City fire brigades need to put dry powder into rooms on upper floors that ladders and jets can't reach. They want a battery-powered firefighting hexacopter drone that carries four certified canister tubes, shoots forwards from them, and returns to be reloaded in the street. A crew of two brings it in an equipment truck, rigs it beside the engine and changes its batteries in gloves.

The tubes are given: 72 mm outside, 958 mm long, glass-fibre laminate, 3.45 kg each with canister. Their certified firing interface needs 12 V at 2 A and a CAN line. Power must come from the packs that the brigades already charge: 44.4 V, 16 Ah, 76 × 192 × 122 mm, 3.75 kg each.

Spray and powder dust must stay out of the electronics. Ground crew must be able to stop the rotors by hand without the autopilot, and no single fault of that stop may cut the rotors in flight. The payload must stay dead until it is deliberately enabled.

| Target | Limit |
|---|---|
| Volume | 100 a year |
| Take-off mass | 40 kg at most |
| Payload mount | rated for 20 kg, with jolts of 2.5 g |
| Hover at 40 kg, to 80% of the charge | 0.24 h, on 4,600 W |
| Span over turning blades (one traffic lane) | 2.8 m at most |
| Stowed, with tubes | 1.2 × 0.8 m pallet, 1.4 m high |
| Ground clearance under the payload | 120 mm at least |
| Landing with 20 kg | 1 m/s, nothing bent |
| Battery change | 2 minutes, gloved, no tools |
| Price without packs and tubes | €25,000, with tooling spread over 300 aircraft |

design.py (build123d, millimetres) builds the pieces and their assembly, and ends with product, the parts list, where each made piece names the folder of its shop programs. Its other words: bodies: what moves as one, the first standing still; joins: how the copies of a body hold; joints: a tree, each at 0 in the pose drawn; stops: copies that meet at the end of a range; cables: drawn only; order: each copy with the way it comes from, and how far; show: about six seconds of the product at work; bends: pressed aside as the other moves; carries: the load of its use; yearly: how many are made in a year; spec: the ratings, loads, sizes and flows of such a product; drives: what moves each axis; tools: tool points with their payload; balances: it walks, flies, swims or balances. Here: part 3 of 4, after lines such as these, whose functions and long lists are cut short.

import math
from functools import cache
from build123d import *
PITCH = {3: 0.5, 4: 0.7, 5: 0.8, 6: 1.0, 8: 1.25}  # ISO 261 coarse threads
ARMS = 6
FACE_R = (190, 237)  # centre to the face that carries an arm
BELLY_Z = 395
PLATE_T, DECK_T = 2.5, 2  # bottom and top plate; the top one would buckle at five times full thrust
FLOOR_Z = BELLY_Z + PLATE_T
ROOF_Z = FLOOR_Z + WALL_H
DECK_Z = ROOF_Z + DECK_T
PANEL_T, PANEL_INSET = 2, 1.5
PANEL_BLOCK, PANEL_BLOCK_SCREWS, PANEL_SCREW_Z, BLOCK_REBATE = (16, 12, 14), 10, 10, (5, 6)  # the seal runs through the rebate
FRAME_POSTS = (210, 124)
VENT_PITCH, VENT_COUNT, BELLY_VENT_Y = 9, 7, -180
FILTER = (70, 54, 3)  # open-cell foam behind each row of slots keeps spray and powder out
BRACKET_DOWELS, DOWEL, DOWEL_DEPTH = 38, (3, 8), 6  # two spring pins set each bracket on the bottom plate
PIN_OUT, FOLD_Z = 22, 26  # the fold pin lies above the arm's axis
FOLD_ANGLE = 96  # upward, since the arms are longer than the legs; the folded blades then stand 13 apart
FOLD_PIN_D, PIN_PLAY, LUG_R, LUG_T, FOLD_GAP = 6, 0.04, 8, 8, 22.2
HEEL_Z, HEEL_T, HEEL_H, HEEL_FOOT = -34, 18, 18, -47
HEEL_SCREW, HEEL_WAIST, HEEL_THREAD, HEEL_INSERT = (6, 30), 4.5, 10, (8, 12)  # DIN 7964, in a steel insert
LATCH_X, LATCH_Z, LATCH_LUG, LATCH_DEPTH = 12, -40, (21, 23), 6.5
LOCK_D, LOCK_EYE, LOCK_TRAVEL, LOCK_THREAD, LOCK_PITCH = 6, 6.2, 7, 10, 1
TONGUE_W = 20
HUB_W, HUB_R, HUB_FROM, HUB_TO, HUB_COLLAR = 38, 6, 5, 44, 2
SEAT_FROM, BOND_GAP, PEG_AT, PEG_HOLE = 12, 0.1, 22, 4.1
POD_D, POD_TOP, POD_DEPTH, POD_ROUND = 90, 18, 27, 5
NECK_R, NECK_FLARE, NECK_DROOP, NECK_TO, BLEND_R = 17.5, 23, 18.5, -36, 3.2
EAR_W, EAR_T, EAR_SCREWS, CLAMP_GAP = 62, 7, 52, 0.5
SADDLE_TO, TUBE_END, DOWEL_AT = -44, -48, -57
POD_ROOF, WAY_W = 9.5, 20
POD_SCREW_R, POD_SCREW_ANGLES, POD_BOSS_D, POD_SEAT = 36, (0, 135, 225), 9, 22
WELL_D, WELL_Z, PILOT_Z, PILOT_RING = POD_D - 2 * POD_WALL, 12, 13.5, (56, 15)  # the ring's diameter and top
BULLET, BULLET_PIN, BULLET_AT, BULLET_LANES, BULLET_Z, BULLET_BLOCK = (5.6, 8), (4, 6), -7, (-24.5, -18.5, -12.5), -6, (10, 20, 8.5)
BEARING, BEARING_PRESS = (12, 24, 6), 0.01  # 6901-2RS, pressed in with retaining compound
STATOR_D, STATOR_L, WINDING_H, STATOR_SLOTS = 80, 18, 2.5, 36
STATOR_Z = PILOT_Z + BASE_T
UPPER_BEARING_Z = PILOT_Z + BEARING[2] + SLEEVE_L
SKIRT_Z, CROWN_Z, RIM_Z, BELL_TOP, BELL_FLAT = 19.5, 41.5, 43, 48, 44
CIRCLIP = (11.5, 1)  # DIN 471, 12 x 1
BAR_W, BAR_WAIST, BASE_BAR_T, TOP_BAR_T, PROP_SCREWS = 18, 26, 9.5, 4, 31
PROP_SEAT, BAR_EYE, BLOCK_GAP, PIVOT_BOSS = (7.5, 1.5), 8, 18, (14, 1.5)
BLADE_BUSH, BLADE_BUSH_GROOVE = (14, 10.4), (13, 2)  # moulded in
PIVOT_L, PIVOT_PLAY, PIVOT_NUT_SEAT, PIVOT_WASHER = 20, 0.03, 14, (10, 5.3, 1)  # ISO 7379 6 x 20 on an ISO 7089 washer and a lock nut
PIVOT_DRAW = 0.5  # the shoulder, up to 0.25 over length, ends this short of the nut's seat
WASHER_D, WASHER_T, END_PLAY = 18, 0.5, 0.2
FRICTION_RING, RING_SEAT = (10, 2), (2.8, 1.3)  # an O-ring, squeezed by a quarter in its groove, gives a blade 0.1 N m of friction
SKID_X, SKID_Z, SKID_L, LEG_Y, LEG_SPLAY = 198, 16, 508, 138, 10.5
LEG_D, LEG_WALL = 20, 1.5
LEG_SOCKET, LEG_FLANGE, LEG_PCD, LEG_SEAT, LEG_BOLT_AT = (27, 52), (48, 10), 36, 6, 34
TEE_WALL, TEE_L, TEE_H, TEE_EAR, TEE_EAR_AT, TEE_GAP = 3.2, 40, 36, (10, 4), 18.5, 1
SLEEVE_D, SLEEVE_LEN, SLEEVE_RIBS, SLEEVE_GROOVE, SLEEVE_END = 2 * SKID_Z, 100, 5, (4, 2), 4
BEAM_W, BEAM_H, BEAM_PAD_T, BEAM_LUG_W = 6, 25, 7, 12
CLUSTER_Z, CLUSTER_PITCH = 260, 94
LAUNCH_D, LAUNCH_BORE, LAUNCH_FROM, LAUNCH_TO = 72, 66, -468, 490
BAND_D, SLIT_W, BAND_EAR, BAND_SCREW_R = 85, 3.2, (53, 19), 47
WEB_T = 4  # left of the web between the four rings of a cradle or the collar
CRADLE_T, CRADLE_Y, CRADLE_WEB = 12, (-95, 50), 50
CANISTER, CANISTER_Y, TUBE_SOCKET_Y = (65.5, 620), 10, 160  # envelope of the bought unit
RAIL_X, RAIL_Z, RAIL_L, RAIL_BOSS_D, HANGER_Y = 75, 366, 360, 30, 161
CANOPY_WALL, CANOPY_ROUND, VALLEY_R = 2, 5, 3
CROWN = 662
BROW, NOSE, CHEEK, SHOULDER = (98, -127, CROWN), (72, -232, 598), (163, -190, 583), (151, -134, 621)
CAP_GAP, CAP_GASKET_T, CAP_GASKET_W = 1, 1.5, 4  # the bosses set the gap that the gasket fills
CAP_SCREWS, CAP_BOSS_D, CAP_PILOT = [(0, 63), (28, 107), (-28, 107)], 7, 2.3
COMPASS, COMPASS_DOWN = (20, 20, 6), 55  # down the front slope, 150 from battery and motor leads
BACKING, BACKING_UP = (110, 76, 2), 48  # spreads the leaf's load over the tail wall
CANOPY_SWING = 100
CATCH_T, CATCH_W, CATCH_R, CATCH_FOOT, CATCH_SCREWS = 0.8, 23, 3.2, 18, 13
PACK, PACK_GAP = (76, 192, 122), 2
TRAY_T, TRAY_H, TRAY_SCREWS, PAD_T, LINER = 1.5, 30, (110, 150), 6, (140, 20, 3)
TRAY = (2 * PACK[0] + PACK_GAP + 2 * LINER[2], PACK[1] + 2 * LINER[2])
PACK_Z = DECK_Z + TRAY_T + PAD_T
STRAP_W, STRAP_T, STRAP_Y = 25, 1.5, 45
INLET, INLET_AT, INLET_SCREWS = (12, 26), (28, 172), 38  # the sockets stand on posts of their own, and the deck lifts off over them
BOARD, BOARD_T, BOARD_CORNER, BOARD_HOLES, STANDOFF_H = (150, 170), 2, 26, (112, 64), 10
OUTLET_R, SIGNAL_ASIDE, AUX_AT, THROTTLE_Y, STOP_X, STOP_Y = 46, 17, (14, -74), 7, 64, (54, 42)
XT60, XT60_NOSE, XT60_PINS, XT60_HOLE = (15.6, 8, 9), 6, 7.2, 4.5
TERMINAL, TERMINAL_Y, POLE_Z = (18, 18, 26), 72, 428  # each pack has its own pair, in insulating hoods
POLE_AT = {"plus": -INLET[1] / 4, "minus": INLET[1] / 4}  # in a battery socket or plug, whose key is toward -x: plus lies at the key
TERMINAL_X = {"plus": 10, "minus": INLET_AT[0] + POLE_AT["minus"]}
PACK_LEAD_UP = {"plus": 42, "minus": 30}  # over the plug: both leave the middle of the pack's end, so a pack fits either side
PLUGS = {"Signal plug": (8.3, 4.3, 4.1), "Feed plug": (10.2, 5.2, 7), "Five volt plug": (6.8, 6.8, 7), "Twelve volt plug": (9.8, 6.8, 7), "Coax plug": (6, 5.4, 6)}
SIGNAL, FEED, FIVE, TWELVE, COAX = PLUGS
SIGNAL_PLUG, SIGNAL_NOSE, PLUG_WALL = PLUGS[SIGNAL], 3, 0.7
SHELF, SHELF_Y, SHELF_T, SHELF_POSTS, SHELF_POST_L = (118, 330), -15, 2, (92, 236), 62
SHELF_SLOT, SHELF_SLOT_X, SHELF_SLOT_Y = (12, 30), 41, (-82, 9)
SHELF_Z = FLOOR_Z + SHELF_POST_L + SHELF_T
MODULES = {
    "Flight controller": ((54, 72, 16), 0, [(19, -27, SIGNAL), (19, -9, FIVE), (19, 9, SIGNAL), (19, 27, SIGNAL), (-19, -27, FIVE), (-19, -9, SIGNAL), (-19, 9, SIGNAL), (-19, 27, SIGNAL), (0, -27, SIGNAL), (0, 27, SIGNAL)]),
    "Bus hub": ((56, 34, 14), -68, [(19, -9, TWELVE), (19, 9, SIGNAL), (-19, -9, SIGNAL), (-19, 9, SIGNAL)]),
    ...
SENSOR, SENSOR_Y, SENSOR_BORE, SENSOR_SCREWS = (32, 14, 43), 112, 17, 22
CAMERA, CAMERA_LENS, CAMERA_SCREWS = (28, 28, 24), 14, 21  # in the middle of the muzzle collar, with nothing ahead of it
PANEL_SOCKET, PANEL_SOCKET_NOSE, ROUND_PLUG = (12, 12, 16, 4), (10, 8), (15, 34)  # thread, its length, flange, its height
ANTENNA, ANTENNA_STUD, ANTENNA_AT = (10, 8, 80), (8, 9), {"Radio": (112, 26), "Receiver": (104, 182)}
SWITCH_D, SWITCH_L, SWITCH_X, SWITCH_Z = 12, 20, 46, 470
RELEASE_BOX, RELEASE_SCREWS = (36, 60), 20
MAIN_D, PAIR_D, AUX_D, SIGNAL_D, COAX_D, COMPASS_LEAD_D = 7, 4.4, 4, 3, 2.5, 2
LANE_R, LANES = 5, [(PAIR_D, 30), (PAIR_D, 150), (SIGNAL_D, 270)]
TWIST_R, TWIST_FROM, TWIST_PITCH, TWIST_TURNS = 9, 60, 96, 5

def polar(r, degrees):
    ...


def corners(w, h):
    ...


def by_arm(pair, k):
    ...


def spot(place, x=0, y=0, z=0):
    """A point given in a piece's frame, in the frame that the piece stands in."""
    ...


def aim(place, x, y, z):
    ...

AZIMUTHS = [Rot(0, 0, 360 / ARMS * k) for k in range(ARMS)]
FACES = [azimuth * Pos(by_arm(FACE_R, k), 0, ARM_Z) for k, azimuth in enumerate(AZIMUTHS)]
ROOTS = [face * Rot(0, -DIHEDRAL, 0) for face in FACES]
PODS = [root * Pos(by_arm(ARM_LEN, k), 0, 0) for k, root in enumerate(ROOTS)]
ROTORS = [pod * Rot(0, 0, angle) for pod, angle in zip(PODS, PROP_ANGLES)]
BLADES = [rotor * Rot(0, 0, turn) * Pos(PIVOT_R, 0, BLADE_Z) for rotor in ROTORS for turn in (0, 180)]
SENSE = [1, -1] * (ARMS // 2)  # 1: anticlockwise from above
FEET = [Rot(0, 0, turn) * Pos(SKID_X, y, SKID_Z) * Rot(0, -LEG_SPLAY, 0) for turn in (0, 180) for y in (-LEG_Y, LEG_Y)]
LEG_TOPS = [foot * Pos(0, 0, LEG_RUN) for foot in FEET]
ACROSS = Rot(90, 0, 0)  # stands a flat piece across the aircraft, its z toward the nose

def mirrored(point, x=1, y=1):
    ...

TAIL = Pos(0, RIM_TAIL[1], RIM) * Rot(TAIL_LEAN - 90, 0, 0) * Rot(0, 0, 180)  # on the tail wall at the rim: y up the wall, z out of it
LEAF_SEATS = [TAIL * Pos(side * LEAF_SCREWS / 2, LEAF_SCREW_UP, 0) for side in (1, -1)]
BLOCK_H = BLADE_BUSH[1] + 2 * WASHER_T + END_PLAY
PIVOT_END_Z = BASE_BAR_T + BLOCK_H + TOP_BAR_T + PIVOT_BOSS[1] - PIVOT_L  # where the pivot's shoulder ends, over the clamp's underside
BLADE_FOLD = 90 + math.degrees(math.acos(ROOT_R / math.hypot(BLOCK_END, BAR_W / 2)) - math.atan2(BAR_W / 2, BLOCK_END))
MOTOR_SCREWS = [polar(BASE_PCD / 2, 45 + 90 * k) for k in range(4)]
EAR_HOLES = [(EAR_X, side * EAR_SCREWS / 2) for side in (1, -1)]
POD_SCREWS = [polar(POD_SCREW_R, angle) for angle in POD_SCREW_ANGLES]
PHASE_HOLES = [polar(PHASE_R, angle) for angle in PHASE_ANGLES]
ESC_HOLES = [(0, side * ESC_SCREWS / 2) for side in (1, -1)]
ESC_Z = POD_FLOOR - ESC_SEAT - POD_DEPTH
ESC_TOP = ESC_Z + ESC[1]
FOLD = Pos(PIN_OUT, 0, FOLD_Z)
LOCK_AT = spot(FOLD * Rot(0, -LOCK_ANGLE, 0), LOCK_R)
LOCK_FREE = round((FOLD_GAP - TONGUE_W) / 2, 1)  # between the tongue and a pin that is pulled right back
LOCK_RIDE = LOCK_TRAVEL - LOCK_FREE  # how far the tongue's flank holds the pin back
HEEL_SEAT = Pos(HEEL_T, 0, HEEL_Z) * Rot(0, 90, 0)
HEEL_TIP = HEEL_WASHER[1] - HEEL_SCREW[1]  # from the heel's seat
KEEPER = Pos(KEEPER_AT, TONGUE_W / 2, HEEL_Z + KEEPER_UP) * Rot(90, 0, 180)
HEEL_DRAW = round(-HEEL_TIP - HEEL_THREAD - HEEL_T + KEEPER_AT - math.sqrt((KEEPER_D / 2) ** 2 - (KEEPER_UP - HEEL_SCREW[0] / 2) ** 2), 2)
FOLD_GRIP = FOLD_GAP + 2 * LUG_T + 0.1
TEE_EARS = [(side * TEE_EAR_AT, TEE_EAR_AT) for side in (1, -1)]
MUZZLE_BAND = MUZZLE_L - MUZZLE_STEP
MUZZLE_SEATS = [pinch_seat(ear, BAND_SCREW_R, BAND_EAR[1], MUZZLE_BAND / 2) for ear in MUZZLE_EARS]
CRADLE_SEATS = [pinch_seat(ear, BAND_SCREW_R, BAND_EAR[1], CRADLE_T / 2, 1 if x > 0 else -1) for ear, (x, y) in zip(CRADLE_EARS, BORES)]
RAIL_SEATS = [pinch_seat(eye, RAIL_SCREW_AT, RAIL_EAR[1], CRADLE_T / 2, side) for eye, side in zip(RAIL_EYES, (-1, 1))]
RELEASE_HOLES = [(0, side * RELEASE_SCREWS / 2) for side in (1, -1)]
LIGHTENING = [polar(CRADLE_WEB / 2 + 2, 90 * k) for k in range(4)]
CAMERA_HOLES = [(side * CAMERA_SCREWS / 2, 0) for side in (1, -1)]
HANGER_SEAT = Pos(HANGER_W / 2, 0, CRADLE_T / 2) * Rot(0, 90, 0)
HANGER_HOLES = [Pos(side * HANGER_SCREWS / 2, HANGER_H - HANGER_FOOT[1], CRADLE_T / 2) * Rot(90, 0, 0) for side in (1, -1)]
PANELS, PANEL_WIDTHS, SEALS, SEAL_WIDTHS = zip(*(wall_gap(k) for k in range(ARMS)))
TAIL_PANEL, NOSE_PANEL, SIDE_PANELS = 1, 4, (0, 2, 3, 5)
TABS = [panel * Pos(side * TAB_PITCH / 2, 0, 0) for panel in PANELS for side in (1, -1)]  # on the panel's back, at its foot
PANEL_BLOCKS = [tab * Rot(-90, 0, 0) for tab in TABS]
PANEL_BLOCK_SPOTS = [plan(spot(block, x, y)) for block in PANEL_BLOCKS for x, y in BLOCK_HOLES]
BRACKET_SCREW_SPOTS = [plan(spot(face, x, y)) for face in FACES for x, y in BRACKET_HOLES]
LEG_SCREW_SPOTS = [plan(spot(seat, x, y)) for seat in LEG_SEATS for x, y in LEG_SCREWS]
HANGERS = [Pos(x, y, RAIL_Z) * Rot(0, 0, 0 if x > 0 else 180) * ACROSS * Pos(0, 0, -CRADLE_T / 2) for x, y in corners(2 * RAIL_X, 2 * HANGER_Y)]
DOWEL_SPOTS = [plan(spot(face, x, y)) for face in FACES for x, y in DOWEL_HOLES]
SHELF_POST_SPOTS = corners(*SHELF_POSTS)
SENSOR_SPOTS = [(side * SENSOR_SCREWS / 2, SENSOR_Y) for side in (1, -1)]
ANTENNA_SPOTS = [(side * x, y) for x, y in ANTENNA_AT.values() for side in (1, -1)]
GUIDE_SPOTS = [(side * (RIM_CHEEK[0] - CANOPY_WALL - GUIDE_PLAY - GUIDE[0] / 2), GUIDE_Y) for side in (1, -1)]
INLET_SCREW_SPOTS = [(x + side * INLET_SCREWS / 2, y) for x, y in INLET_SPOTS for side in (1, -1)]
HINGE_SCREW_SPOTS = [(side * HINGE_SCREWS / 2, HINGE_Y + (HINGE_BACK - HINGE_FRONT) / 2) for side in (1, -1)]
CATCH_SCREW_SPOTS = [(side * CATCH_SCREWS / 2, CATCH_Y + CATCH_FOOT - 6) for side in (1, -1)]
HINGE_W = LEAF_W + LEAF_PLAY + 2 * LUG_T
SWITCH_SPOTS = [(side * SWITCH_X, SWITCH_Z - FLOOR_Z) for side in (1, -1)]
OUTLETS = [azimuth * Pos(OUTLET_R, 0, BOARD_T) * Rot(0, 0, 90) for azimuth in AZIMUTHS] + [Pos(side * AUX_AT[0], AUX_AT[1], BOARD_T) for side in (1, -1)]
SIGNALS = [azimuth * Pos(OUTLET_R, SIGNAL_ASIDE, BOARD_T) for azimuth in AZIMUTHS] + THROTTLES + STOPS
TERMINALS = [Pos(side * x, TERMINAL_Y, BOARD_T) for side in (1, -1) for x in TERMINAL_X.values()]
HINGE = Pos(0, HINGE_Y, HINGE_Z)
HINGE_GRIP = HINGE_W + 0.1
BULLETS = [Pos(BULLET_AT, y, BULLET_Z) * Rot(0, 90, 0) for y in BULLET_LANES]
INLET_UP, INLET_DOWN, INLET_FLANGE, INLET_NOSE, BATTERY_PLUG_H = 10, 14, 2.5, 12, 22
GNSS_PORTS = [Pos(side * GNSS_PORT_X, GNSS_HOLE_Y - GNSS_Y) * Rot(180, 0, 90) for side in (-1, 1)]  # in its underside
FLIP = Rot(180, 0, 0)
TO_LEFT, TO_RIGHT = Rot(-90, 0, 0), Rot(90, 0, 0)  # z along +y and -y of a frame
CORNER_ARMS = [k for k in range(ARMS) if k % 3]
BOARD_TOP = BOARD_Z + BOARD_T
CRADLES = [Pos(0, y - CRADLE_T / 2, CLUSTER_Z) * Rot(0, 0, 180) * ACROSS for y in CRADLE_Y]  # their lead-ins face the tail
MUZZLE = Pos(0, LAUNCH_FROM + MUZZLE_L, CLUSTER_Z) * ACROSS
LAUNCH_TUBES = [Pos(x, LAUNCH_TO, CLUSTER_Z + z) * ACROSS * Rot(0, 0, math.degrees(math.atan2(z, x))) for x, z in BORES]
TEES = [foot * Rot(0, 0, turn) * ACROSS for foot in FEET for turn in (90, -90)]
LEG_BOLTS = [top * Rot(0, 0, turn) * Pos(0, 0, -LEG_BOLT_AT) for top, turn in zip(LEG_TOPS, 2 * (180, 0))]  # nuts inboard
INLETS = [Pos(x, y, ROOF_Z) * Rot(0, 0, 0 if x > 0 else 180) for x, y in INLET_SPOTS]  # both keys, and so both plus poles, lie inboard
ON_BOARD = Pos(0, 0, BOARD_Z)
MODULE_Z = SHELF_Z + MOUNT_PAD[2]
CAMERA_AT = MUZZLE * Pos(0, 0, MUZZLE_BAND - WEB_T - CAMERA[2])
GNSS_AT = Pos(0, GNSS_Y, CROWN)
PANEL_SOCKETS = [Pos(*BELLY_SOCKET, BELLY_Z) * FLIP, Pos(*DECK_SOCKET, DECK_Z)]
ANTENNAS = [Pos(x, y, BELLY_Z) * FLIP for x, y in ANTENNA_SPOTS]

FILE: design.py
# Each unit's sockets: the kind of plug that each takes, and its mouth
PORTS = {
    "Signal socket": [(SIGNAL, ON_BOARD * place * Pos(0, 0, SIGNAL_PLUG[2])) for place in SIGNALS],
    **{name: [(kind, Pos(x, y + along_shelf, MODULE_Z + size[2])) for x, y, kind in ports] for name, (size, along_shelf, ports) in MODULES.items()},
    "GNSS receiver": [(SIGNAL, GNSS_AT * place) for place in GNSS_PORTS],
    "Camera": [(SIGNAL, CAMERA_AT * FLIP)],
}
MOUTHS = {kind: [(name, mouth) for name, ports in PORTS.items() for takes, mouth in ports if takes == kind] for kind in PLUGS}
PAD_SPOTS = [("Flight controller", 20), ("Flight controller", -20), ("Radio", 16), ("Radio", -16), ("Bus hub", 0), ("Power unit", 0), ("Receiver", 0)]
SWITCHES = [PANELS[TAIL_PANEL] * Pos(x, y, PANEL_T) for x, y in SWITCH_SPOTS]
LOCKS, LATCHES = ([face * Pos(x, -FOLD_GAP / 2 - LUG_T, z) * TO_RIGHT for face in FACES] for x, z in ((LOCK_AT.X, LOCK_AT.Z), (LATCH_X, LATCH_Z)))
PIVOTS = [blade * Pos(0, 0, -BLADE_BUSH[1] / 2 - WASHER_T) for blade in BLADES]
SHOULDER_ENDS = [pivot * Pos(0, 0, PIVOT_END_Z - BASE_BAR_T) for pivot in PIVOTS]
NUT_SEATS = [end * Pos(0, 0, -PIVOT_DRAW) * FLIP for end in SHOULDER_ENDS]
BROW_SLOPE = math.degrees(math.atan2(BROW[2] - NOSE[2], BROW[1] - NOSE[1]))
UNDER_BROW = Pos(0, BROW[1], CROWN) * Rot(BROW_SLOPE, 0, 0) * Pos(0, 0, -CANOPY_WALL)


def each(frames, *places):
    return [frame * place for frame in frames for place in places]


def down(spots, z):
    return [Pos(x, y, z) for x, y in spots]


def up(spots, z):
    return [Pos(x, y, z) * FLIP for x, y in spots]


PLACES = {
    "Bottom plate": [Pos(0, 0, BELLY_Z)],
    "Top plate": [Pos(0, 0, ROOF_Z)],
    "Root bracket": FACES,
    "Bracket screw": up(BRACKET_SCREW_SPOTS, BELLY_Z) + down(BRACKET_SCREW_SPOTS, DECK_Z),
    "Bracket dowel": down(DOWEL_SPOTS, FLOOR_Z + DOWEL_DEPTH - DOWEL[1]),
    "Heel insert": each(FACES, Pos(-HEEL_INSERT[1], 0, HEEL_Z) * Rot(0, 90, 0)),
    "Root grommet": each(FACES, Rot(0, 90, 0)),
    "Side panel": [PANELS[k] for k in SIDE_PANELS],
    "Nose panel": [PANELS[NOSE_PANEL]],
    "Tail panel": [PANELS[TAIL_PANEL]],
    "Side seal": [SEALS[k] for k in SIDE_PANELS],
    "End seal": [SEALS[NOSE_PANEL], SEALS[TAIL_PANEL]],
    "Panel block": PANEL_BLOCKS,
    "Block screw": up(PANEL_BLOCK_SPOTS, BELLY_Z),
    "Panel screw": each(TABS, Pos(0, PANEL_SCREW_Z, PANEL_T)),
    "Frame post": down(corners(*FRAME_POSTS) + INLET_SCREW_SPOTS, FLOOR_Z),
    "Frame post screw": up(corners(*FRAME_POSTS), BELLY_Z) + down(corners(*FRAME_POSTS), DECK_Z),
    "Vent filter": [Pos(0, BELLY_VENT_Y, FLOOR_Z), PANELS[TAIL_PANEL] * Pos(0, SWITCH_Z - FLOOR_Z, -FILTER[2])],
    # arms
    "Fold pin": each(FACES, Pos(PIN_OUT, FOLD_GAP / 2 + LUG_T, FOLD_Z) * TO_LEFT),
    "Pin clip": each(FACES, Pos(PIN_OUT, FOLD_GAP / 2 + LUG_T - FOLD_GRIP - 0.05, FOLD_Z) * TO_RIGHT) + [HINGE * Pos(HINGE_W / 2 - HINGE_GRIP - 0.05, 0, 0) * Rot(0, -90, 0)],
    "Fold bush": each(FACES, Pos(PIN_OUT, TONGUE_W / 2, FOLD_Z) * TO_LEFT, Pos(PIN_OUT, -TONGUE_W / 2, FOLD_Z) * TO_RIGHT),
    "Lock pin": each(LOCKS, Pos(0, 0, LOCK_RIDE)),
    "Lock body": LOCKS,
    "Latch pin": LATCHES,
    "Latch body": LATCHES,
    "Heel screw": each(FACES, HEEL_SEAT),
    "Heel keeper": each(FACES, KEEPER),
    "Root socket": ROOTS,
    "Socket bush": each(ROOTS, Pos(HUB_FROM, 0, 0) * Rot(0, 90, 0)),
    "Peg screw": each(ROOTS, Pos(PEG_AT, HUB_W / 2, 0) * TO_LEFT, Pos(PEG_AT, -HUB_W / 2, 0) * TO_RIGHT),
    "Side arm tube": each(ROOTS[::3], Pos(SEAT_FROM, 0, 0) * Rot(0, 90, 0)),
    "Corner arm tube": each([ROOTS[k] for k in CORNER_ARMS], Pos(SEAT_FROM, 0, 0) * Rot(0, 90, 0)),
    "Pod upper": PODS,
    "Pod lower": PODS,
    "Pod dowel": each(PODS, Pos(DOWEL_AT, 0, -NECK_R - 0.5)),
    "Pod screw": each(PODS, *up(POD_SCREWS, -POD_SEAT)),
    "Collar screw": each(PODS, *up(EAR_HOLES, -EAR_T)),
    "Speed controller": PODS,
    "Controller screw": each(PODS, *up(ESC_HOLES, -POD_DEPTH)),
    "Phase plug": each(PODS, *BULLETS),
    "Lead bush": each(PODS, *down(PHASE_HOLES, POD_ROOF)),
    "Stator base": PODS,
    "Motor screw": each(PODS, *up(MOTOR_SCREWS, POD_ROOF)),
    "Stator": each(PODS, Pos(0, 0, STATOR_Z)),
    "Bearing outer ring": each(PODS, Pos(0, 0, UPPER_BEARING_Z), Pos(0, 0, PILOT_Z)),
    "Bearing sleeve": each(PODS, Pos(0, 0, PILOT_Z + BEARING[2])),
    # rotors
    "Bell": ROTORS,
    "Rotor shaft": ROTORS,
    "Magnet ring": each(ROTORS, Pos(0, 0, STATOR_Z)),
    "Preload spring": each(ROTORS, Pos(0, 0, UPPER_BEARING_Z + BEARING[2])),
    "Shaft sleeve": each(ROTORS, Pos(0, 0, PILOT_Z + BEARING[2])),
    "Shaft circlip": each(ROTORS, Pos(0, 0, PILOT_Z - CIRCLIP[1])),
    "Clamp base": each(ROTORS, Pos(0, 0, BELL_TOP)),

    "Clamp bar": each(ROTORS, Pos(0, 0, BELL_TOP + BASE_BAR_T + BLOCK_H)),
    "Clamp screw": each(ROTORS, *down([(PROP_SCREWS / 2, 0), (-PROP_SCREWS / 2, 0)], BELL_TOP + BASE_BAR_T + BLOCK_H + TOP_BAR_T - PROP_SEAT[1])),
    "Pivot screw": SHOULDER_ENDS,
    "Pivot sleeve": PIVOTS,
    "Pivot washer": NUT_SEATS,
    "Pivot nut": each(NUT_SEATS, Pos(0, 0, PIVOT_WASHER[2])),
    "Blade washer": each(PIVOTS, Pos(), Pos(0, 0, WASHER_T + BLADE_BUSH[1])),
    "Blade bush": BLADES,
    "Friction ring": each(PIVOTS, Pos(0, 0, BLOCK_H + (RING_SEAT[1] - END_PLAY) / 2)),
    "Blade CCW": [place for n, place in enumerate(BLADES) if SENSE[n // 2] > 0],
    "Blade CW": [place for n, place in enumerate(BLADES) if SENSE[n // 2] < 0],
    # landing gear
    "Leg socket": LEG_TOPS,
    "Leg beam": [Rot(0, 0, turn) * Pos(0, LEG_Y, FLOOR_Z) for turn in (0, 180)],
    "Socket screw": down(LEG_SCREW_SPOTS, FLOOR_Z + BEAM_PAD_T),
    "Leg": each(FEET, Pos(0, 0, LEG_D / 2)),
    "Leg bolt": each(LEG_BOLTS, Pos(0, LEG_SOCKET[0] / 2, 0) * TO_LEFT),
    "Leg nut": each(LEG_BOLTS, Pos(0, -LEG_SOCKET[0] / 2, 0) * TO_RIGHT),
    "Tee half": TEES,
    "Tee bolt": each(TEES[::2], *down(TEE_EARS, TEE_GAP / 2 + TEE_EAR[1])),
    "Tee nut": each(TEES[1::2], *down(TEE_EARS, TEE_GAP / 2 + TEE_EAR[1])),
    "Skid": [Pos(side * SKID_X, SKID_L / 2, SKID_Z) * ACROSS * Rot(0, 0, side * LEG_SPLAY) for side in (1, -1)],
    "Skid sleeve": [Pos(side * SKID_X, end * (SKID_L / 2 + SLEEVE_END - SLEEVE_LEN), SKID_Z) * Rot(-90 * end, 0, 0) for side in (1, -1) for end in (1, -1)],
    # tube cluster
    "Rail hanger": HANGERS,
    "Hanger screw": each(HANGERS, *HANGER_HOLES),
    "Payload bolt": each(HANGERS, HANGER_SEAT),
    "Rail": [Pos(side * RAIL_X, RAIL_L / 2, RAIL_Z) * ACROSS for side in (1, -1)],
    "Rail plug": [Pos(x, y, RAIL_Z) * (TO_LEFT if y > 0 else TO_RIGHT) for x, y in corners(2 * RAIL_X, RAIL_L)],
    "Cradle": CRADLES,
    "Cradle bush": each(CRADLES, Pos(*LIGHTENING[1])),
    "Cradle pinch screw": each(CRADLES, *CRADLE_SEATS),
    "Rail bolt": each(CRADLES, *RAIL_SEATS),
    "Muzzle collar": [MUZZLE],
    "Muzzle bolt": each([MUZZLE], *MUZZLE_SEATS),
    "Muzzle nut": [MUZZLE * seat * Pos(0, 0, -BAND_EAR[1]) * FLIP for seat in MUZZLE_SEATS],
    "Launch tube": LAUNCH_TUBES,
    "Canister": each(LAUNCH_TUBES, Pos(0, 0, LAUNCH_TO - CANISTER_Y)),
    "Release box": each(CRADLES[1:], Pos(0, 0, WEB_T)),
    "Release box screw": each(CRADLES[1:], *up(RELEASE_HOLES, 0)),
    # electrics
    "Board standoff": down(corners(*BOARD_HOLES), FLOOR_Z),
    "Board screw": up(corners(*BOARD_HOLES), BELLY_Z) + down(corners(*BOARD_HOLES), BOARD_TOP),
    "Power board": [ON_BOARD],
    "Power socket": each([ON_BOARD], *OUTLETS),
    "Power plug": [ON_BOARD * place * Pos(0, 0, XT60[2]) for place in OUTLETS],
    "Signal socket": each([ON_BOARD], *SIGNALS),
    **{kind: [mouth for name, mouth in mouths] for kind, mouths in MOUTHS.items()},
    "Power terminal": each([ON_BOARD], *TERMINALS),
    "Current sensor": [Pos(0, SENSOR_Y, FLOOR_Z)],
    "Sensor screw": up(SENSOR_SPOTS, BELLY_Z),
    "Camera": [CAMERA_AT],
    "Camera screw": each([MUZZLE], *down(CAMERA_HOLES, MUZZLE_BAND)),
    "Panel socket": PANEL_SOCKETS,
    "Panel socket nut": [place * Pos(0, 0, -plate) * FLIP for place, plate in zip(PANEL_SOCKETS, (PLATE_T, DECK_T))],
    "Round plug": each(PANEL_SOCKETS, Pos(0, 0, PANEL_SOCKET[3])),
    "Antenna": ANTENNAS,
    "Antenna nut": down(ANTENNA_SPOTS, FLOOR_Z),
    "Shelf post": down(SHELF_POST_SPOTS, FLOOR_Z),
    "Shelf screw": up(SHELF_POST_SPOTS, BELLY_Z) + down(SHELF_POST_SPOTS, SHELF_Z),
    "Avionics shelf": [Pos(0, 0, SHELF_Z - SHELF_T)],
    "Damping pad": [Pos(0, MODULES[name][1] + y, SHELF_Z) for name, y in PAD_SPOTS],
    **{name: [Pos(0, along_shelf, MODULE_Z)] for name, (size, along_shelf, ports) in MODULES.items()},
    "Payload key switch": SWITCHES[:1],
    "Safety button": SWITCHES[1:],
    "Switch nut": each(SWITCHES, Pos(0, 0, -PANEL_T) * FLIP),
    # battery bay
    "Battery tray": [Pos(0, 0, DECK_Z)],
    "Tray screw": down(corners(*TRAY_SCREWS), DECK_Z + TRAY_T),
    "Tray nut": up(corners(*TRAY_SCREWS), ROOF_Z),
    "Battery pad": [Pos(0, 0, DECK_Z + TRAY_T)],
    "Tray liner": [Rot(0, 0, 90 * k) * Pos(0, TRAY[1 - k % 2] / 2, DECK_Z + TRAY_H - LINER[1] / 2 - 1) * ACROSS for k in range(4)],
    "Battery pack": [Pos(side * (PACK[0] + PACK_GAP) / 2, 0, PACK_Z) for side in (1, -1)],
    "Battery strap": [Pos(0, side * STRAP_Y, 0) for side in (1, -1)],
    "Battery socket": INLETS,
    "Battery plug": each(INLETS, Pos(0, 0, INLET_UP)),
    "Inlet screw": up(INLET_SCREW_SPOTS, BELLY_Z) + down(INLET_SCREW_SPOTS, ROOF_Z + INLET_FLANGE),
    # canopy
    "Canopy gasket": [Pos(0, 0, DECK_Z)],
    "Nose guide": down(GUIDE_SPOTS, DECK_Z),
    "Guide screw": up(GUIDE_SPOTS, ROOF_Z),
    "Catch spring": [Pos(0, 0, DECK_Z)],
    "Catch screw": down(CATCH_SCREW_SPOTS, DECK_Z + CATCH_T),
    "Catch nut": up(CATCH_SCREW_SPOTS, ROOF_Z),
    "Hinge base": [HINGE],
    "Hinge screw": up(HINGE_SCREW_SPOTS, ROOF_Z),
    "Hinge pin": [HINGE * Pos(HINGE_W / 2, 0, 0) * Rot(0, 90, 0)],
    "Canopy": [Pos()],
    "Hinge leaf": [HINGE],
    "Hinge backing": [TAIL * Pos(0, 0, -CANOPY_WALL - BACKING[2])],
    "Leaf screw": [seat * Pos(0, 0, -CANOPY_WALL - BACKING[2]) * FLIP for seat in LEAF_SEATS],
    "Strike": [Pos(0, 0, DECK_Z)],
    "Notch hood": [Pos(0, 0, DECK_Z)],
    "Compass": [UNDER_BROW * Pos(0, -COMPASS_DOWN, -COMPASS[2])],
    "GNSS receiver": [GNSS_AT],
    "Cap gasket": [Pos(0, 0, CROWN)],
    "Antenna cap": [Pos(0, 0, CROWN + CAP_GAP)],
    "Cap screw": up(CAP_SCREWS, CROWN - CANOPY_WALL),
}
PLACES["Bearing inner ring"] = PLACES["Bearing outer ring"]


def copies(name, piece):
    return [place * piece for place in PLACES[name]]


def names(name, part=0, of=1):
    """The copies of a piece that belong to one of several like groups: an arm, a leg, a blade."""
    share = len(PLACES[name]) // of
    return [f"{name}-{n + 1}" for n in range(part * share, (part + 1) * share)]


def plugs_in(kind, *units):
    return [copy for copy, (name, mouth) in zip(names(kind), MOUTHS[kind]) if name in units]


# ---------------------------------------------------------------- pieces

BLACK, GREY, RED, STEEL = "#2c2d30 anodised aluminium", "#3c3e42 anodised aluminium", "#a8141e paint", "blackened steel"
AL6061, AL7075, AL5052 = "aluminium 6061-T6", "aluminium 7075-T6", "aluminium 5052-H32"
CARBON = ("carbon fibre", "#232426 paint")  # an outer layer of glass cloth keeps it off the aluminium
MADE = {
    "Bottom plate": (AL7075, BLACK), "Top plate": (AL7075, BLACK), "Root bracket": (AL6061, BLACK),
    "Side panel": ("ABS", "#3a3b3e plastic"), "Nose panel": ("ABS", "#3a3b3e plastic"), "Tail panel": ("ABS", "#3a3b3e plastic"),
    "Frame post": (AL6061, "aluminium"), "Shelf post": (AL6061, "aluminium"), "Avionics shelf": (AL5052, BLACK),
    "Damping pad": ("foam", "grey rubber"), "Power board": ("FR4", "black plastic"),
    "Fold pin": ("stainless steel 420", "stainless steel"), "Root socket": (AL6061, BLACK),
    "Side arm tube": CARBON, "Corner arm tube": CARBON, "Pod upper": (AL6061, BLACK), "Pod lower": (AL6061, BLACK),
    "Stator base": (AL6061, "aluminium"), "Bearing sleeve": (AL6061, "aluminium"), "Shaft sleeve": (AL6061, "aluminium"), "Bell": (AL6061, BLACK), "Rotor shaft": ("stainless steel 303", "stainless steel"),
    "Clamp base": (AL7075, "aluminium"), "Clamp bar": (AL7075, "aluminium"),
    "Blade CCW": ("PA6-GF30", "#3b3d40 plastic"), "Blade CW": ("PA6-GF30", "#3b3d40 plastic"),
    "Leg socket": (AL6061, BLACK), "Leg": (AL7075, BLACK), "Skid": (AL6061, GREY), "Tee half": ("PA6-GF30", "black plastic"), "Skid sleeve": ("rubber EPDM", "black rubber"),
    "Rail hanger": (AL6061, BLACK), "Rail": (AL7075, BLACK), "Cradle": (AL7075, BLACK), "Muzzle collar": ("acetal (POM)", "#232426 plastic"),
    "Battery tray": (AL5052, BLACK), "Battery pad": ("foam", "grey rubber"), "Tray liner": ("foam", "grey rubber"), "Canopy gasket": ("foam", "black rubber"),
    "Catch spring": ("stainless spring steel 301", "stainless steel"), "Hinge base": (AL6061, BLACK), "Hinge leaf": (AL6061, BLACK), "Hinge pin": ("stainless steel 420", "stainless steel"),
    "Canopy": ("ABS", RED), "Strike": ("ABS", "black plastic"), "Antenna cap": ("ASA", "white plastic"),
    "Hinge backing": (AL7075, BLACK), "Notch hood": ("ABS", "black plastic"), "Cap gasket": ("foam", "black rubber"), "Panel block": (AL6061, BLACK),
    "Blade bush": ("phosphor bronze", "bronze"), "Leg beam": (AL7075, BLACK), "Nose guide": ("acetal (POM)", "black plastic"), "Vent filter": ("foam", "black rubber"),
    "Side seal": ("foam", "black rubber"), "End seal": ("foam", "black rubber"), "Pivot sleeve": ("stainless steel 303", "stainless steel"),
}
SCREWS = {  # each has a nylon-insert nut, or a dry locking patch on its thread
    "Bracket screw": ("ISO7380", 5, 10), "Hanger screw": ("ISO4762", 4, 16), "Frame post screw": ("ISO7380", 4, 8), "Shelf screw": ("ISO7380", 4, 8),
    "Socket screw": ("ISO4762", 4, 16), "Motor screw": ("ISO7380", 4, 10), "Tray screw": ("ISO7380", 4, 10), "Leaf screw": ("ISO7380", 4, 10),
    "Peg screw": ("ISO7380", 4, 6), "Hinge screw": ("ISO7380", 4, 8), "Pod screw": ("ISO4762", 3, 30), "Collar screw": ("ISO4762", 4, 12),
    "Clamp screw": ("ISO4762", 4, 30), "Leg bolt": ("ISO4762", 4, 35), "Tee bolt": ("ISO4762", 3, 16), "Payload bolt": ("ISO4762", 6, 35),
    "Cradle pinch screw": ("ISO4762", 4, 16), "Rail bolt": ("ISO4762", 6, 20), "Muzzle bolt": ("ISO4762", 4, 25), "Release box screw": ("ISO4762", 4, 12),
    "Board screw": ("ISO7380", 3, 6), "Sensor screw": ("ISO7380", 3, 6), "Camera screw": ("ISO7380", 3, 8), "Inlet screw": ("ISO7380", 4, 10), "Catch screw": ("ISO7380", 3, 8),
    "Block screw": ("ISO7380", 3, 6), "Panel screw": ("ISO7380", 3, 6), "Controller screw": ("ISO7380", 3, 6), "Guide screw": ("ISO7380", 4, 8),
}
NUTS = {"Leg nut": 4, "Tee nut": 3, "Muzzle nut": 4, "Tray nut": 4, "Catch nut": 3, "Pivot nut": 5}


def thread(male, d, start, end, pitch=None):
    return {"male": male, "d": d, "pitch": pitch or PITCH[d], "from": list(start), "to": list(end)}


def unit(name, finish, material, grams, *threads):
    return {"bought": name, "finish": finish, "material": material, "grams": grams, **({"threads": list(threads)} if threads else {})}


MOTOR = "brushless outrunner motor kit 8018, 110 KV, 12S, 32 A rated, 60 A peak"
LOCK = "sprung indexing plunger M10 x 1 with lever, hardened pin 6, stroke 7"
LATCH = "sprung indexing plunger M10 x 1 with knob, hardened and keyed pin 6 with a bevel, stroke 7"
LAUNCHER = "certified dry-powder canister tube with its canister"
BOUGHT = {
    "Stator": unit(MOTOR, "copper", "electrical steel and varnished copper", 340),
    "Magnet ring": unit(MOTOR, "nickel", "steel and neodymium magnets", 95),
    "Speed controller": unit("potted brushless speed controller, 12S, 80 A, opto-coupled PWM input, motor current limit set to 45 A", "black plastic", "potted board in an aluminium cup", 85, *[thread(False, 3, (x, y, ESC_Z), (x, y, ESC_Z + 6)) for x, y in ESC_HOLES]),
    "Phase plug": unit("4 mm bullet plug in its sleeve, 70 A", "black plastic", "gilt brass", 1.2),
    "Bearing outer ring": {"bought": "BEARING 6901"},
    "Bearing inner ring": {"bought": "BEARING 6901"},
    "Preload spring": unit("crest-to-crest wave spring 12 x 16, 40 N", "stainless steel", "stainless spring steel", 0.6),
    "Shaft circlip": unit("shaft circlip DIN 471 12 x 1, groove 11.5 x 1.1", STEEL, "spring steel", 0.5),
    "Pivot screw": unit("shoulder screw 6 x 20, M5, ISO 7379, 12.9", "zinc steel", "alloy steel 12.9, zinc flake coated", 8, thread(True, 5, (0, 0, -2.4), (0, 0, -9.5))),
    "Pivot washer": {"bought": "ISO7089 M5"},
    "Blade washer": unit("ptfe washer 8.2 x 18 x 0.5", "white plastic", "PTFE", 0.22),
    "Friction ring": {"bought": "ORING 10x2"},
    "Pod dowel": unit("slotted spring pin ISO 8752 4 x 6", STEEL, "spring steel", 0.4),
    "Fold bush": unit("flanged composite bush 6 x 8 x 8, flange 12", "tin-plated steel", "steel strip with sintered bronze and PTFE lining", 1.8),
    "Pin clip": {"bought": "DIN6799 5"},
    "Lock pin": unit(LOCK, "stainless steel", "hardened steel", 10),
    "Lock body": unit(LOCK, STEEL, "steel", 13, thread(True, LOCK_THREAD, (0, 0, 0), (0, 0, -LUG_T), LOCK_PITCH)),
    "Latch pin": unit(LATCH, "stainless steel", "hardened steel, plastic knob", 9),
    "Latch body": unit(LATCH, STEEL, "steel", 13, thread(True, LOCK_THREAD, (0, 0, 0), (0, 0, -LUG_T), LOCK_PITCH)),
    "Heel screw": unit("captive cap screw DIN 7964 M6 x 30, 10.9, with a wedge-lock washer pair", STEEL, "alloy steel 10.9", 8.5, thread(True, HEEL_SCREW[0], (0, 0, HEEL_TIP + HEEL_THREAD), (0, 0, HEEL_TIP))),
    "Heel insert": unit("thin-wall threaded insert, M6 in M8 x 1, 12 long", "stainless steel", "stainless steel", 1.6, *[thread(male, d, (0, 0, 0), (0, 0, HEEL_INSERT[1]), PITCH[HEEL_SCREW[0]]) for male, d in ((True, HEEL_INSERT[0]), (False, HEEL_SCREW[0]))]),
    "Heel keeper": unit("slotted spring pin ISO 8752 3 x 20", STEEL, "spring steel", 0.7),
    "Bracket dowel": unit("slotted spring pin ISO 8752 3 x 8", STEEL, "spring steel", 0.3),
    "Root grommet": unit("slit three-lead sealing grommet for a 25 mm hole, 1.5 mm panel", "black rubber", "rubber EPDM", 4),
    "Socket bush": unit("flanged cable bush, bore 24, for a 27.6 hole", "black rubber", "silicone", 1.1),
    "Panel socket": unit("sealed M12 hybrid panel socket, four 6 A and four signal contacts", "nickel", "brass and PA6", 12, thread(True, PANEL_SOCKET[0], (0, 0, 0), (0, 0, -PANEL_SOCKET[1]), 1)),
    "Panel socket nut": unit("panel nut M12x1", "nickel", "brass", 1.5, thread(False, PANEL_SOCKET[0], (0, 0, 0), (0, 0, 2.5), 1)),
    "Round plug": unit("sealed M12 hybrid plug, four 6 A and four signal contacts", "black plastic", "TPU and brass", 12),
    "Antenna": unit("stud-mounted 2.4 GHz dipole antenna, M8 x 1, with its coaxial lead", "black plastic", "copper in a TPU sleeve", 8, thread(True, ANTENNA_STUD[0], (0, 0, 0), (0, 0, -ANTENNA_STUD[1]), 1)),
    "Antenna nut": unit("panel nut M8x1", "nickel", "brass", 1, thread(False, ANTENNA_STUD[0], (0, 0, 0), (0, 0, 2.5), 1)),
    "Cradle bush": unit("slit flanged cable bush, bore 6, for a 12 hole", "black rubber", "silicone", 0.6),
    "Lead bush": unit("slit flanged cable bush, bore 4.6, for a 6.5 hole", "black rubber", "silicone", 0.1),
    "Rail plug": unit("round tube insert for 20 x 2", "black plastic", "LDPE", 1.6),
    "Launch tube": unit(LAUNCHER, "#37383a paint", "glass-fibre laminate", 1050),
    "Canister": unit(LAUNCHER, "dark grey paint", "sealed dry-powder canister", 2400),
    "Release box": unit("certified four-channel payload interface, 12 V 2 A, CAN", "black plastic", "potted board in a case", 110, *[thread(False, 4, (x, y, 0), (x, y, 11)) for x, y in RELEASE_HOLES]),
    "Board standoff": unit("brass board spacer, 10 long, tapped M3 right through", "brass", "brass", 1.7, thread(False, 3, (0, 0, 0), (0, 0, STANDOFF_H))),
    "Power socket": unit("XT60 board socket, 60 A peak", "yellow plastic", "PA6 and gilt brass", 3.5),
    "Power plug": unit("XT60 plug, 60 A peak", "yellow plastic", "PA6 and gilt brass", 3.5),
    "Signal socket": unit("JST GH board socket", "white plastic", "PA6 and tinned bronze", 0.3),
    SIGNAL: unit("JST GH latching plug, 1 A", "white plastic", "PA6 and tinned bronze", 0.3),
    FEED: unit("XT30 plug, 15 A, 500 V", "yellow plastic", "PA6 and gilt brass", 1),
    FIVE: unit("Micro-Fit 3.0 latching plug, two-way, 8.5 A", "black plastic", "PA6 and tinned bronze", 0.5),
    TWELVE: unit("Micro-Fit 3.0 latching plug, three-way, 8.5 A", "black plastic", "PA6 and tinned bronze", 0.7),
    COAX: unit("MCX snap-on coaxial plug", "brass", "gilt brass and PTFE", 1),
    "Power terminal": unit("board terminal in an insulating hood, 6 AWG, 250 A", "black plastic", "tinned aluminium and PA6", 15),
    "Current sensor": unit("Hall current sensor 400 A, 5 V", "blue plastic", "potted core in a case", 30, *[thread(False, 3, (x, 0, 0), (x, 0, 6)) for x, y in SENSOR_SPOTS]),
    "Camera": unit("sighting camera 12 V 2 W", "black plastic", "aluminium case and glass", 45, *[thread(False, 3, (x, 0, CAMERA[2]), (x, 0, CAMERA[2] - 6)) for x, y in CAMERA_HOLES]),
    "Flight controller": unit("flight controller with three inertial sensors, a barometer and a battery monitor port, 5 V 4 W", "dark grey paint", "boards in an aluminium case", 90),
    "Bus hub": unit("CAN bus hub 12 V 0.5 W, each port fused at 1 A", "black plastic", "board in a case", 30),
    "Power unit": unit("power management unit, 12S in, two 5 V 3 A and one fused 12 V 5 A out, pack voltage and current out on CAN", "dark grey paint", "board in an aluminium case", 65),
    "Receiver": unit("control receiver 5 V 1 W with two antenna ports", "black plastic", "board in a case", 20),
    "Radio": unit("video and data radio 12 V 8 W with fan and two antenna ports", "black plastic", "boards in an aluminium case", 110),
    "GNSS receiver": unit("satellite receiver 5 V 0.5 W, with a port for its compass", "beige plastic", "ceramic patch on a board", 16),
    "Compass": unit("three-axis compass 5 V 0.05 W", "black plastic", "potted board in a case", 4),
    "Safety button": unit("latching stop button M12, two poles that close when pressed, 60 V 1 A", "stainless steel", "stainless steel", 9, thread(True, SWITCH_D, (0, 0, 0), (0, 0, -12), 0.75)),
    "Payload key switch": unit("key switch M12, 12 V 3 A", "chrome", "zinc", 12, thread(True, SWITCH_D, (0, 0, 0), (0, 0, -12), 0.75)),
    "Switch nut": unit("panel nut M12x0.75", "nickel", "brass", 1.5, thread(False, SWITCH_D, (0, 0, 0), (0, 0, 2.5), 0.75)),
    "Battery pack": unit("lithium polymer battery pack 12S 44.4 V 16 Ah, with 175 A fuse, protection board and thermistor", "#54575c plastic", "pouch cells in a wrap", 3750),
    "Battery strap": unit("hook-and-loop webbing strap 25 x 650", "black fabric", "fabric", 16),
    "Battery socket": unit("keyed anti-spark panel socket, plus at the key, 150 A, 200 A peak", "yellow plastic", "PA6 and gilt copper", 14),
    "Battery plug": unit("keyed anti-spark plug, plus at the key, 150 A, 200 A peak", "yellow plastic", "PA6 and gilt copper", 14),
    "Cap screw": {"bought": "TAPPING 2.9x9.5"},
}
pieces = {name: {"folder": name.lower().replace(" ", "_"), "material": material, "finish": finish} for name, (material, finish) in MADE.items()}
pieces |= {name: {"bought": f"{standard} M{d}x{length}", "finish": "stainless steel" if name == "Clamp screw" else STEEL} for name, (standard, d, length) in SCREWS.items()}
pieces |= {name: {"bought": f"ISO10511 M{d}", "finish": STEEL} for name, d in NUTS.items()} | BOUGHT
for name in ("Catch spring", "Battery strap"):
    pieces[name]["flexible"] = True

# ---------------------------------------------------------------- bodies, joins and joints

ARM_PIECES = ["Root socket", "Heel keeper", "Socket bush", "Fold bush", "Peg screw", "Pod upper", "Pod lower", "Pod dowel", "Pod screw", "Collar screw", "Speed controller", "Controller screw", "Phase plug", "Lead bush", "Stator base", "Motor screw", "Stator", "Bearing outer ring", "Bearing sleeve"]
ROTOR_PIECES = ["Bell", "Rotor shaft", "Magnet ring", "Bearing inner ring", "Preload spring", "Shaft sleeve", "Shaft circlip", "Clamp base", "Clamp bar", "Clamp screw", "Pivot screw", "Pivot sleeve", "Pivot washer", "Pivot nut", "Blade washer", "Friction ring"]
CANOPY_PIECES = ["Canopy", "Hinge leaf", "Hinge backing", "Leaf screw", "Strike", "Notch hood", "Compass", "GNSS receiver", "Cap gasket", "Antenna cap", "Cap screw"]

WALLS = list(zip((*SIDE_PANELS, NOSE_PANEL, TAIL_PANEL), names("Side panel") + names("Nose panel") + names("Tail panel"), names("Side seal") + names("End seal")))


def arm_tube_copy(k):
    return f"Corner arm tube-{CORNER_ARMS.index(k) + 1}" if k in CORNER_ARMS else f"Side arm tube-{k // 3 + 1}"


def blade_copy(n):
    return f"Blade {'CCW' if SENSE[n // 2] > 0 else 'CW'}-{n // 4 * 2 + n % 2 + 1}"


def joined(how, first, second, groups=1):
    """Joins every copy of the first piece to every copy of the second, within each of several like groups."""
    return [[a, b, how] for k in range(groups) for a in names(first, k, groups) for b in names(second, k, groups)]


def listed(vector):
    return [round(v, 4) for v in vector]


def hinge(name, on, moves, place, axis, **more):
    return {"name": name, "type": "hinge", "on": on, "moves": moves, "at": listed(spot(place)), "axis": listed(aim(place, *axis)), **more}


bodies = {"frame": ["Bottom plate-1"], "canopy": [copy for name in CANOPY_PIECES for copy in names(name)] + plugs_in(SIGNAL, "GNSS receiver")}
joints = [hinge("canopy", "frame", "canopy", HINGE, (-1, 0, 0), range=[0, CANOPY_SWING], holds_by=["Catch spring-1", "Strike-1"])]
stops = [{"joint": "canopy", "at": 0, "between": ["Canopy-1", "Canopy gasket-1"]}, {"joint": "canopy", "at": CANOPY_SWING, "between": ["Hinge leaf-1", "Hinge base-1"]}]
drives = []
for k in range(ARMS):
    n = k + 1
    bodies[f"lock {n}"] = [f"Lock pin-{n}"]
    bodies[f"latch {n}"] = [f"Latch pin-{n}"]
    bodies[f"heel {n}"] = [f"Heel screw-{n}"]
    bodies[f"arm {n}"] = [arm_tube_copy(k), *(copy for name in ARM_PIECES for copy in names(name, k, ARMS))]
    bodies[f"rotor {n}"] = [copy for name in ROTOR_PIECES for copy in names(name, k, ARMS)]
    freed = {f"latch {n}": LOCK_TRAVEL, f"heel {n}.slide": HEEL_DRAW}
    joints.append({**hinge(f"latch {n}", "frame", f"latch {n}", LATCHES[k], (0, 0, 1)), "type": "slide", "range": [0, LOCK_TRAVEL], "holds_by": [f"Latch pin-{n}", f"Latch body-{n}"]})
    joints.append(hinge(f"fold {n}", "frame", f"arm {n}", FACES[k] * FOLD, (0, -1, 0), range=[0, FOLD_ANGLE], after=freed, holds_by=[f"Latch pin-{n}", f"Root socket-{n}"]))
    joints.append({**hinge(f"lock {n}", "frame", f"lock {n}", LOCKS[k], (0, 0, 1)), "type": "slide", "range": [-LOCK_RIDE, LOCK_FREE], "after": freed | {f"fold {n}": FOLD_ANGLE}, "holds_by": [f"Lock pin-{n}", f"Lock body-{n}"]})
    # The heel screw turns and slides in the heel; backed out of the bracket's insert, it stays captive and folds with the arm
    joints.append({**hinge(f"heel {n}", f"arm {n}", f"heel {n}", FACES[k] * HEEL_SEAT, (0, 0, 1)), "type": "turn-slide", "range": [0, HEEL_DRAW], "holds_by": [f"Heel screw-{n}", f"Root socket-{n}"]})
    stops += [{"joint": f"fold {n}", "at": angle, "between": [f"Root socket-{n}", f"Root bracket-{n}"]} for angle in (0, FOLD_ANGLE)]
    joints.append(hinge(f"rotor {n}", f"arm {n}", f"rotor {n}", PODS[k] * Pos(0, 0, UPPER_BEARING_Z), (0, 0, 1)))
    # Direct drive at 0.087 N m/A. Hover: 65 N at 2,920 rpm and 2.2 N m; full throttle: 124 N on 44.4 V, 147 N at 4,350 rpm on full packs, but for the limit of 45 A
    drives.append({"joint": f"rotor {n}", "by": [f"Stator-{n}", f"Magnet ring-{n}"], "rated": 2.7, "peak": 5.1, "speed": 4350 * 6, "brake": False})
    for b, letter in enumerate("ab", 2 * k):
        name = f"blade {n}{letter}"
        bodies[name] = [blade_copy(b), f"Blade bush-{b + 1}"]
        joints.append(hinge(name, f"rotor {n}", name, BLADES[b], (0, 0, 1), range=[-round(BLADE_FOLD), round(BLADE_FOLD)], holds_by=[f"Blade washer-{2 * b + 2}", f"Blade bush-{b + 1}"]))
        stops += [{"joint": name, "at": side * round(BLADE_FOLD), "between": [blade_copy(b), f"Clamp base-{n}"]} for side in (1, -1)]

joins = [
    *[[arm_tube_copy(k), f"Root socket-{k + 1}", "glue"] for k in range(ARMS)],
    *joined("press", "Fold bush", "Root socket", ARMS), *joined("press", "Heel keeper", "Root socket", ARMS), *joined("press", "Pod dowel", "Pod lower", ARMS), *joined("press", "Bracket dowel", "Root bracket", ARMS),
    *[[blade_copy(b), f"Blade bush-{b + 1}", "overmould"] for b in range(len(BLADES))],
    *joined("glue", "Stator", "Stator base", ARMS), *joined("press", "Bearing outer ring", "Stator base", ARMS),
    *joined("press", "Rotor shaft", "Bell", ARMS), *joined("glue", "Magnet ring", "Bell", ARMS), *joined("snap", "Shaft circlip", "Rotor shaft", ARMS),
    *joined("snap", "Root grommet", "Root bracket", ARMS), *joined("press", "Socket bush", "Root socket", ARMS), *joined("press", "Lead bush", "Pod upper", ARMS), *joined("press", "Rail plug", "Rail", 2), *joined("press", "Cradle bush", "Cradle", 2),
    *[[frame, wall, "glue"] for k, wall, frame in WALLS],
    *joined("glue", "Leg", "Leg socket", 4), *joined("press", "Skid sleeve", "Skid", 2), ["Vent filter-1", "Bottom plate-1", "glue"], ["Vent filter-2", "Tail panel-1", "glue"],
    *joined("press", "Canister", "Launch tube", 4),  # held by the bought unit's own retainer
    *joined("clamp", "Cradle", "Rail"), *joined("clamp", "Cradle", "Launch tube"), *joined("clamp", "Muzzle collar", "Launch tube"),
    *joined("solder", "Power socket", "Power board"), *joined("solder", "Signal socket", "Power board"), *joined("solder", "Power terminal", "Power board"),
    # Power plugs hold by their sprung contacts and signal plugs by a latch; all pull off by hand
    *joined("press", "Power plug", "Power socket", len(OUTLETS)), *joined("press", "Battery plug", "Battery socket", 2),
    *joined("press", "Phase plug", "Speed controller", ARMS), *joined("press", "Round plug", "Panel socket", 2),
    *[[copy, holder, "press"] for copy, holder in zip(plugs_in(SIGNAL, "Signal socket"), names("Signal socket"))],
    *[[copy, f"{name}-1", "press"] for name in list(PORTS)[1:] for kind in PLUGS for copy in plugs_in(kind, name)],
    *joined("glue", "Damping pad", "Avionics shelf"), *[[pad, f"{name}-1", "glue"] for pad, (name, y) in zip(names("Damping pad"), PAD_SPOTS)],
    *joined("glue", "Battery pad", "Battery tray"), *joined("glue", "Tray liner", "Battery tray"), *joined("tie", "Battery strap", "Battery pack"), *joined("glue", "Canopy gasket", "Top plate"),
    *[one for name in ("Strike", "Notch hood", "Hinge backing", "Compass", "GNSS receiver", "Cap gasket") for one in joined("glue", name, "Canopy")],
]

# ---------------------------------------------------------------- cables
# Rails
#   44.4 V  two 12S 16 Ah packs, fused at 175 A, 104 A at hover and 270 A peak in all. Each has its own 6 AWG pair, its
#           anti-spark plug, which isolates it, and its own two 250 A terminals; both plus leads pass the Hall sensor.
#           On the board each arm has an 80 A fuse, and two outlets fused at 5 A feed the power unit through XT30 plugs
#   5 V A, 5 V B  power unit, 3 A each, two-way Micro-Fit: flight controller, which feeds receiver and satellite receiver
#   12 V    power unit, 5 A fused, three-way Micro-Fit: bus hub, and through its 1 A ports the radio and the camera;
#           through the key switch and the belly's M12 socket, the payload interface
# Loads and inputs
#   motors 1 to 6   each its controller in the pod, by three 12 AWG phase leads on bullet plugs (25 A at hover, 45 A
#                   peak); the controller by an XT60, a 12 AWG pair (17 A, 45 A) and a throttle line of its own from the
#                   flight controller, by way of the board; no brakes, no encoders
#                   Each opto-coupled throttle line has its own return to the board's ground planes, so a broken lead or
#                   contact costs one motor at most
#   stop            the button on the tail panel closes two poles. Each turns on one of two transistors in series, which
#                   together pull all six throttle lines to ground, whatever the flight controller does; no single open
#                   or short circuit does so. The flight controller reads both poles, wants to see them work after each
#                   power-up, and won't arm while one is closed. The pilot arms and disarms from outside the rotors' reach
#   lost link       the flight controller hovers and comes home; the radio is a second way for the pilot's commands
#   battery gauge   the power unit reads the Hall sensor and the packs' voltage, and sends both on CAN to the flight
#                   controller's monitor port, and so by radio to the pilot: a warning at 35%, home at 25%, landing at 15%
#   camera          radio, and payload interface: bus hub, both through the belly's socket
#   compass         satellite receiver, and through the deck's socket the flight controller
#   antennas        two each for receiver and radio, on coaxial leads
# Each signal and auxiliary lead is a sheathed cable of several cores, its return among them, drawn as one
BEND = 3.2  # least radius, in diameters
POLES = {"plus": "red rubber", "minus": "black rubber"}


def lead(d, finish, *runs):
    """A cable along straight runs (body, corners), bent round each corner."""
    way = [(body, Vector(p)) for body, points in runs for p in points]
    through = [[way[0][0], listed(way[0][1]), listed((way[1][1] - way[0][1]).normalized())]]
    for (_, a), (body, b), (_, c) in zip(way, way[1:], way[2:]):
        into, out = (b - a).normalized(), (c - b).normalized()
        reach = BEND * d * math.tan(math.radians(into.get_angle(out)) / 2)
        through += [[body, listed(b - into * reach), listed(into)], [body, listed(b + out * reach), listed(out)]] if reach > 1 else [[body, listed(b), listed(out)]]
    through.append([way[-1][0], listed(way[-1][1]), listed((way[-1][1] - way[-2][1]).normalized())])
    return {"d": d, "finish": finish, "through": through}


POWER_PLUG_Z, SIGNAL_PLUG_Z = BOARD_TOP + 2 * XT60[2], BOARD_TOP + 2 * SIGNAL_PLUG[2]
PHASE_SWEEP = [(27.5, 14), (21.5, 12), (15.5, 9)]  # where each phase lead turns toward its lane

def arm_lead(k, lane, finish, aside, z, arch, pod_lane, drop):
    """From the board over the floor, through the grommet, twisted along the tube, and down onto the controller."""
    (d, angle), arm = lane, f"arm {k + 1}"
    floor = [spot(AZIMUTHS[k], *p) for p in ((OUTLET_R, aside, z), (OUTLET_R, aside, arch), (by_arm(FACE_R, k) - 95, min(aside, 2 * LANE_R), arch))]
    root = lead(d, finish, ("frame", floor + [spot(FACES[k], x, *polar(LANE_R, angle)) for x in (-45, 0)]))
    twist = [[arm, listed(spot(ROOTS[k], PEG_AT, *polar(LANE_R, angle))), listed(aim(ROOTS[k], 1, 0, 0))]]
    for n in range(4 * TWIST_TURNS + 1):
        turn = ROOTS[k] * Pos(TWIST_FROM + n * TWIST_PITCH / 4, 0, 0) * Rot(angle + 90 * n, 0, 0)
        twist.append([arm, listed(spot(turn, 0, TWIST_R, 0)), listed(aim(turn, TWIST_PITCH, 0, 2 * math.pi * TWIST_R).normalized())])
    pod = lead(d, finish, (arm, [spot(PODS[k], DOWEL_AT, *pod_lane), spot(PODS[k], drop, *pod_lane), spot(PODS[k], drop, pod_lane[0], ESC_TOP)]))
    return root | {"through": root["through"] + twist + pod["through"]}


def port(name, n):
    """The back of the plug in a unit's socket."""
    kind, mouth = PORTS[name][n]
    return spot(mouth, 0, 0, PLUGS[kind][2])


def rise(name, n, z):
    back = port(name, n)
    return [back, (back.X, back.Y, z)]


def link(a, b, z, *between):
    return lead(SIGNAL_D, "white rubber", ("frame", [*rise(*a, z), *between, *rise(*b, z)[::-1]]))


def signal(*points, d=SIGNAL_D):
    return lead(d, "black rubber", ("frame", points))


FC, SLOT_X, UNDER_SHELF = "Flight controller", SHELF_SLOT_X, SHELF_Z - SHELF_T - 7
cables = []
for k in range(ARMS):
    for lane, side, finish in zip(LANES, (1, -1), POLES.values()):
        y = side * XT60_PINS / 2
        cables.append(arm_lead(k, lane, finish, y, POWER_PLUG_Z, POWER_PLUG_Z + 19, (y, 4.6), -16))
    cables.append(arm_lead(k, LANES[2], "white rubber", SIGNAL_ASIDE, SIGNAL_PLUG_Z, SIGNAL_PLUG_Z + 21, (0, -0.5), -27))
    for (x, y), (out, turn), lane, finish in zip(PHASE_HOLES, PHASE_SWEEP, BULLET_LANES, ("yellow rubber", "blue rubber", "red rubber")):
        way = [(x, y, STATOR_Z - WINDING_H), *[(*p, BULLET_Z) for p in ((x, y), (out, turn), (out, lane), (BULLET_AT + BULLET[1], lane))]]
        cables.append(lead(PAIR_D, finish, (f"arm {k + 1}", [spot(PODS[k], *p) for p in way])))
for n, side in enumerate((1, -1)):
    y, top, foot, end = INLET_AT[1], ROOF_Z + INLET_UP + BATTERY_PLUG_H, ROOF_Z - INLET_DOWN, TERMINAL_Y + TERMINAL[1] / 2
    poles = {pole: spot(INLETS[n], x).X for pole, x in POLE_AT.items()}
    through_sensor = [(poles["plus"], y, foot - 10), *[(side * (MAIN_D / 2 + 0.2), SENSOR_Y + at, POLE_Z) for at in (38, -10)], (side * TERMINAL_X["plus"], end + 6, POLE_Z)]
    for (pole, finish), way in zip(POLES.items(), (through_sensor, [(poles["minus"], y, POLE_Z)])):
        x, z = poles[pole], top + PACK_LEAD_UP[pole]
        for run in ([(spot(PLACES["Battery pack"][n]).X, PACK[1] / 2, z), (x, y, z), (x, y, top)], [(x, y, foot), *way, (side * TERMINAL_X[pole], end, POLE_Z)]):
            cables.append(lead(MAIN_D, finish, ("frame", run)))
    x, slot, y = side * AUX_AT[0], side * SLOT_X, SHELF_SLOT_Y[0] - 8
    cables.append(lead(AUX_D, "red rubber", ("frame", [(x, AUX_AT[1], POWER_PLUG_Z), (x, AUX_AT[1], 443), (slot, y, 443), (slot, y, 502), *rise("Power unit", 3 * n, 502)[::-1]])))
    y = side * (THROTTLE_Y - 3) + 3
    cables.append(signal(*rise(FC, 2 + 4 * n, 495), (slot, y, 495), (slot, y, UNDER_SHELF), *rise("Signal socket", ARMS + n, 440)[::-1]))
    (x, y), stud = ANTENNA_AT["Radio"], BELLY_Z + ANTENNA_STUD[1]
    cables.append(signal(*rise("Radio", 3 + n, 499), (side * x, y, 499), (side * x, y, stud), d=COAX_D))
    x, y = ANTENNA_AT["Receiver"]
    way = [(70, MODULES["Receiver"][1], 491), (70, 150, 491), (x - 20, y + 4, 491), (x - 20, y + 4, 455), (x, y, 430), (x, y, stud)]
    cables.append(signal(*rise("Receiver", 1 + n, 491), *[mirrored(p, x=side) for p in way], d=COAX_D))

KEY, BUTTON = (spot(switch, 0, 0, -SWITCH_L) for switch in SWITCHES)
BOX_END = CRADLE_Y[1] - CRADLE_T / 2 + WEB_T + RELEASE_BOX[1]
BELLY_END, DECK_END = (spot(place, 0, 0, PANEL_SOCKET[3] + ROUND_PLUG[1]) for place in PANEL_SOCKETS)
BELLY_BACK, DECK_BACK = (spot(place, 0, 0, -PANEL_SOCKET[1]) for place in PANEL_SOCKETS)
OVER_BOX = CLUSTER_Z + LIGHTENING[1][1]  # the camera's lead passes the cradles' upper holes


def to_belly(angle, z):
    """Down into the back of the belly's socket, beside its other leads."""
    end = BELLY_BACK + polar(SIGNAL_D, angle)
    return [(end.X, end.Y, z), end]
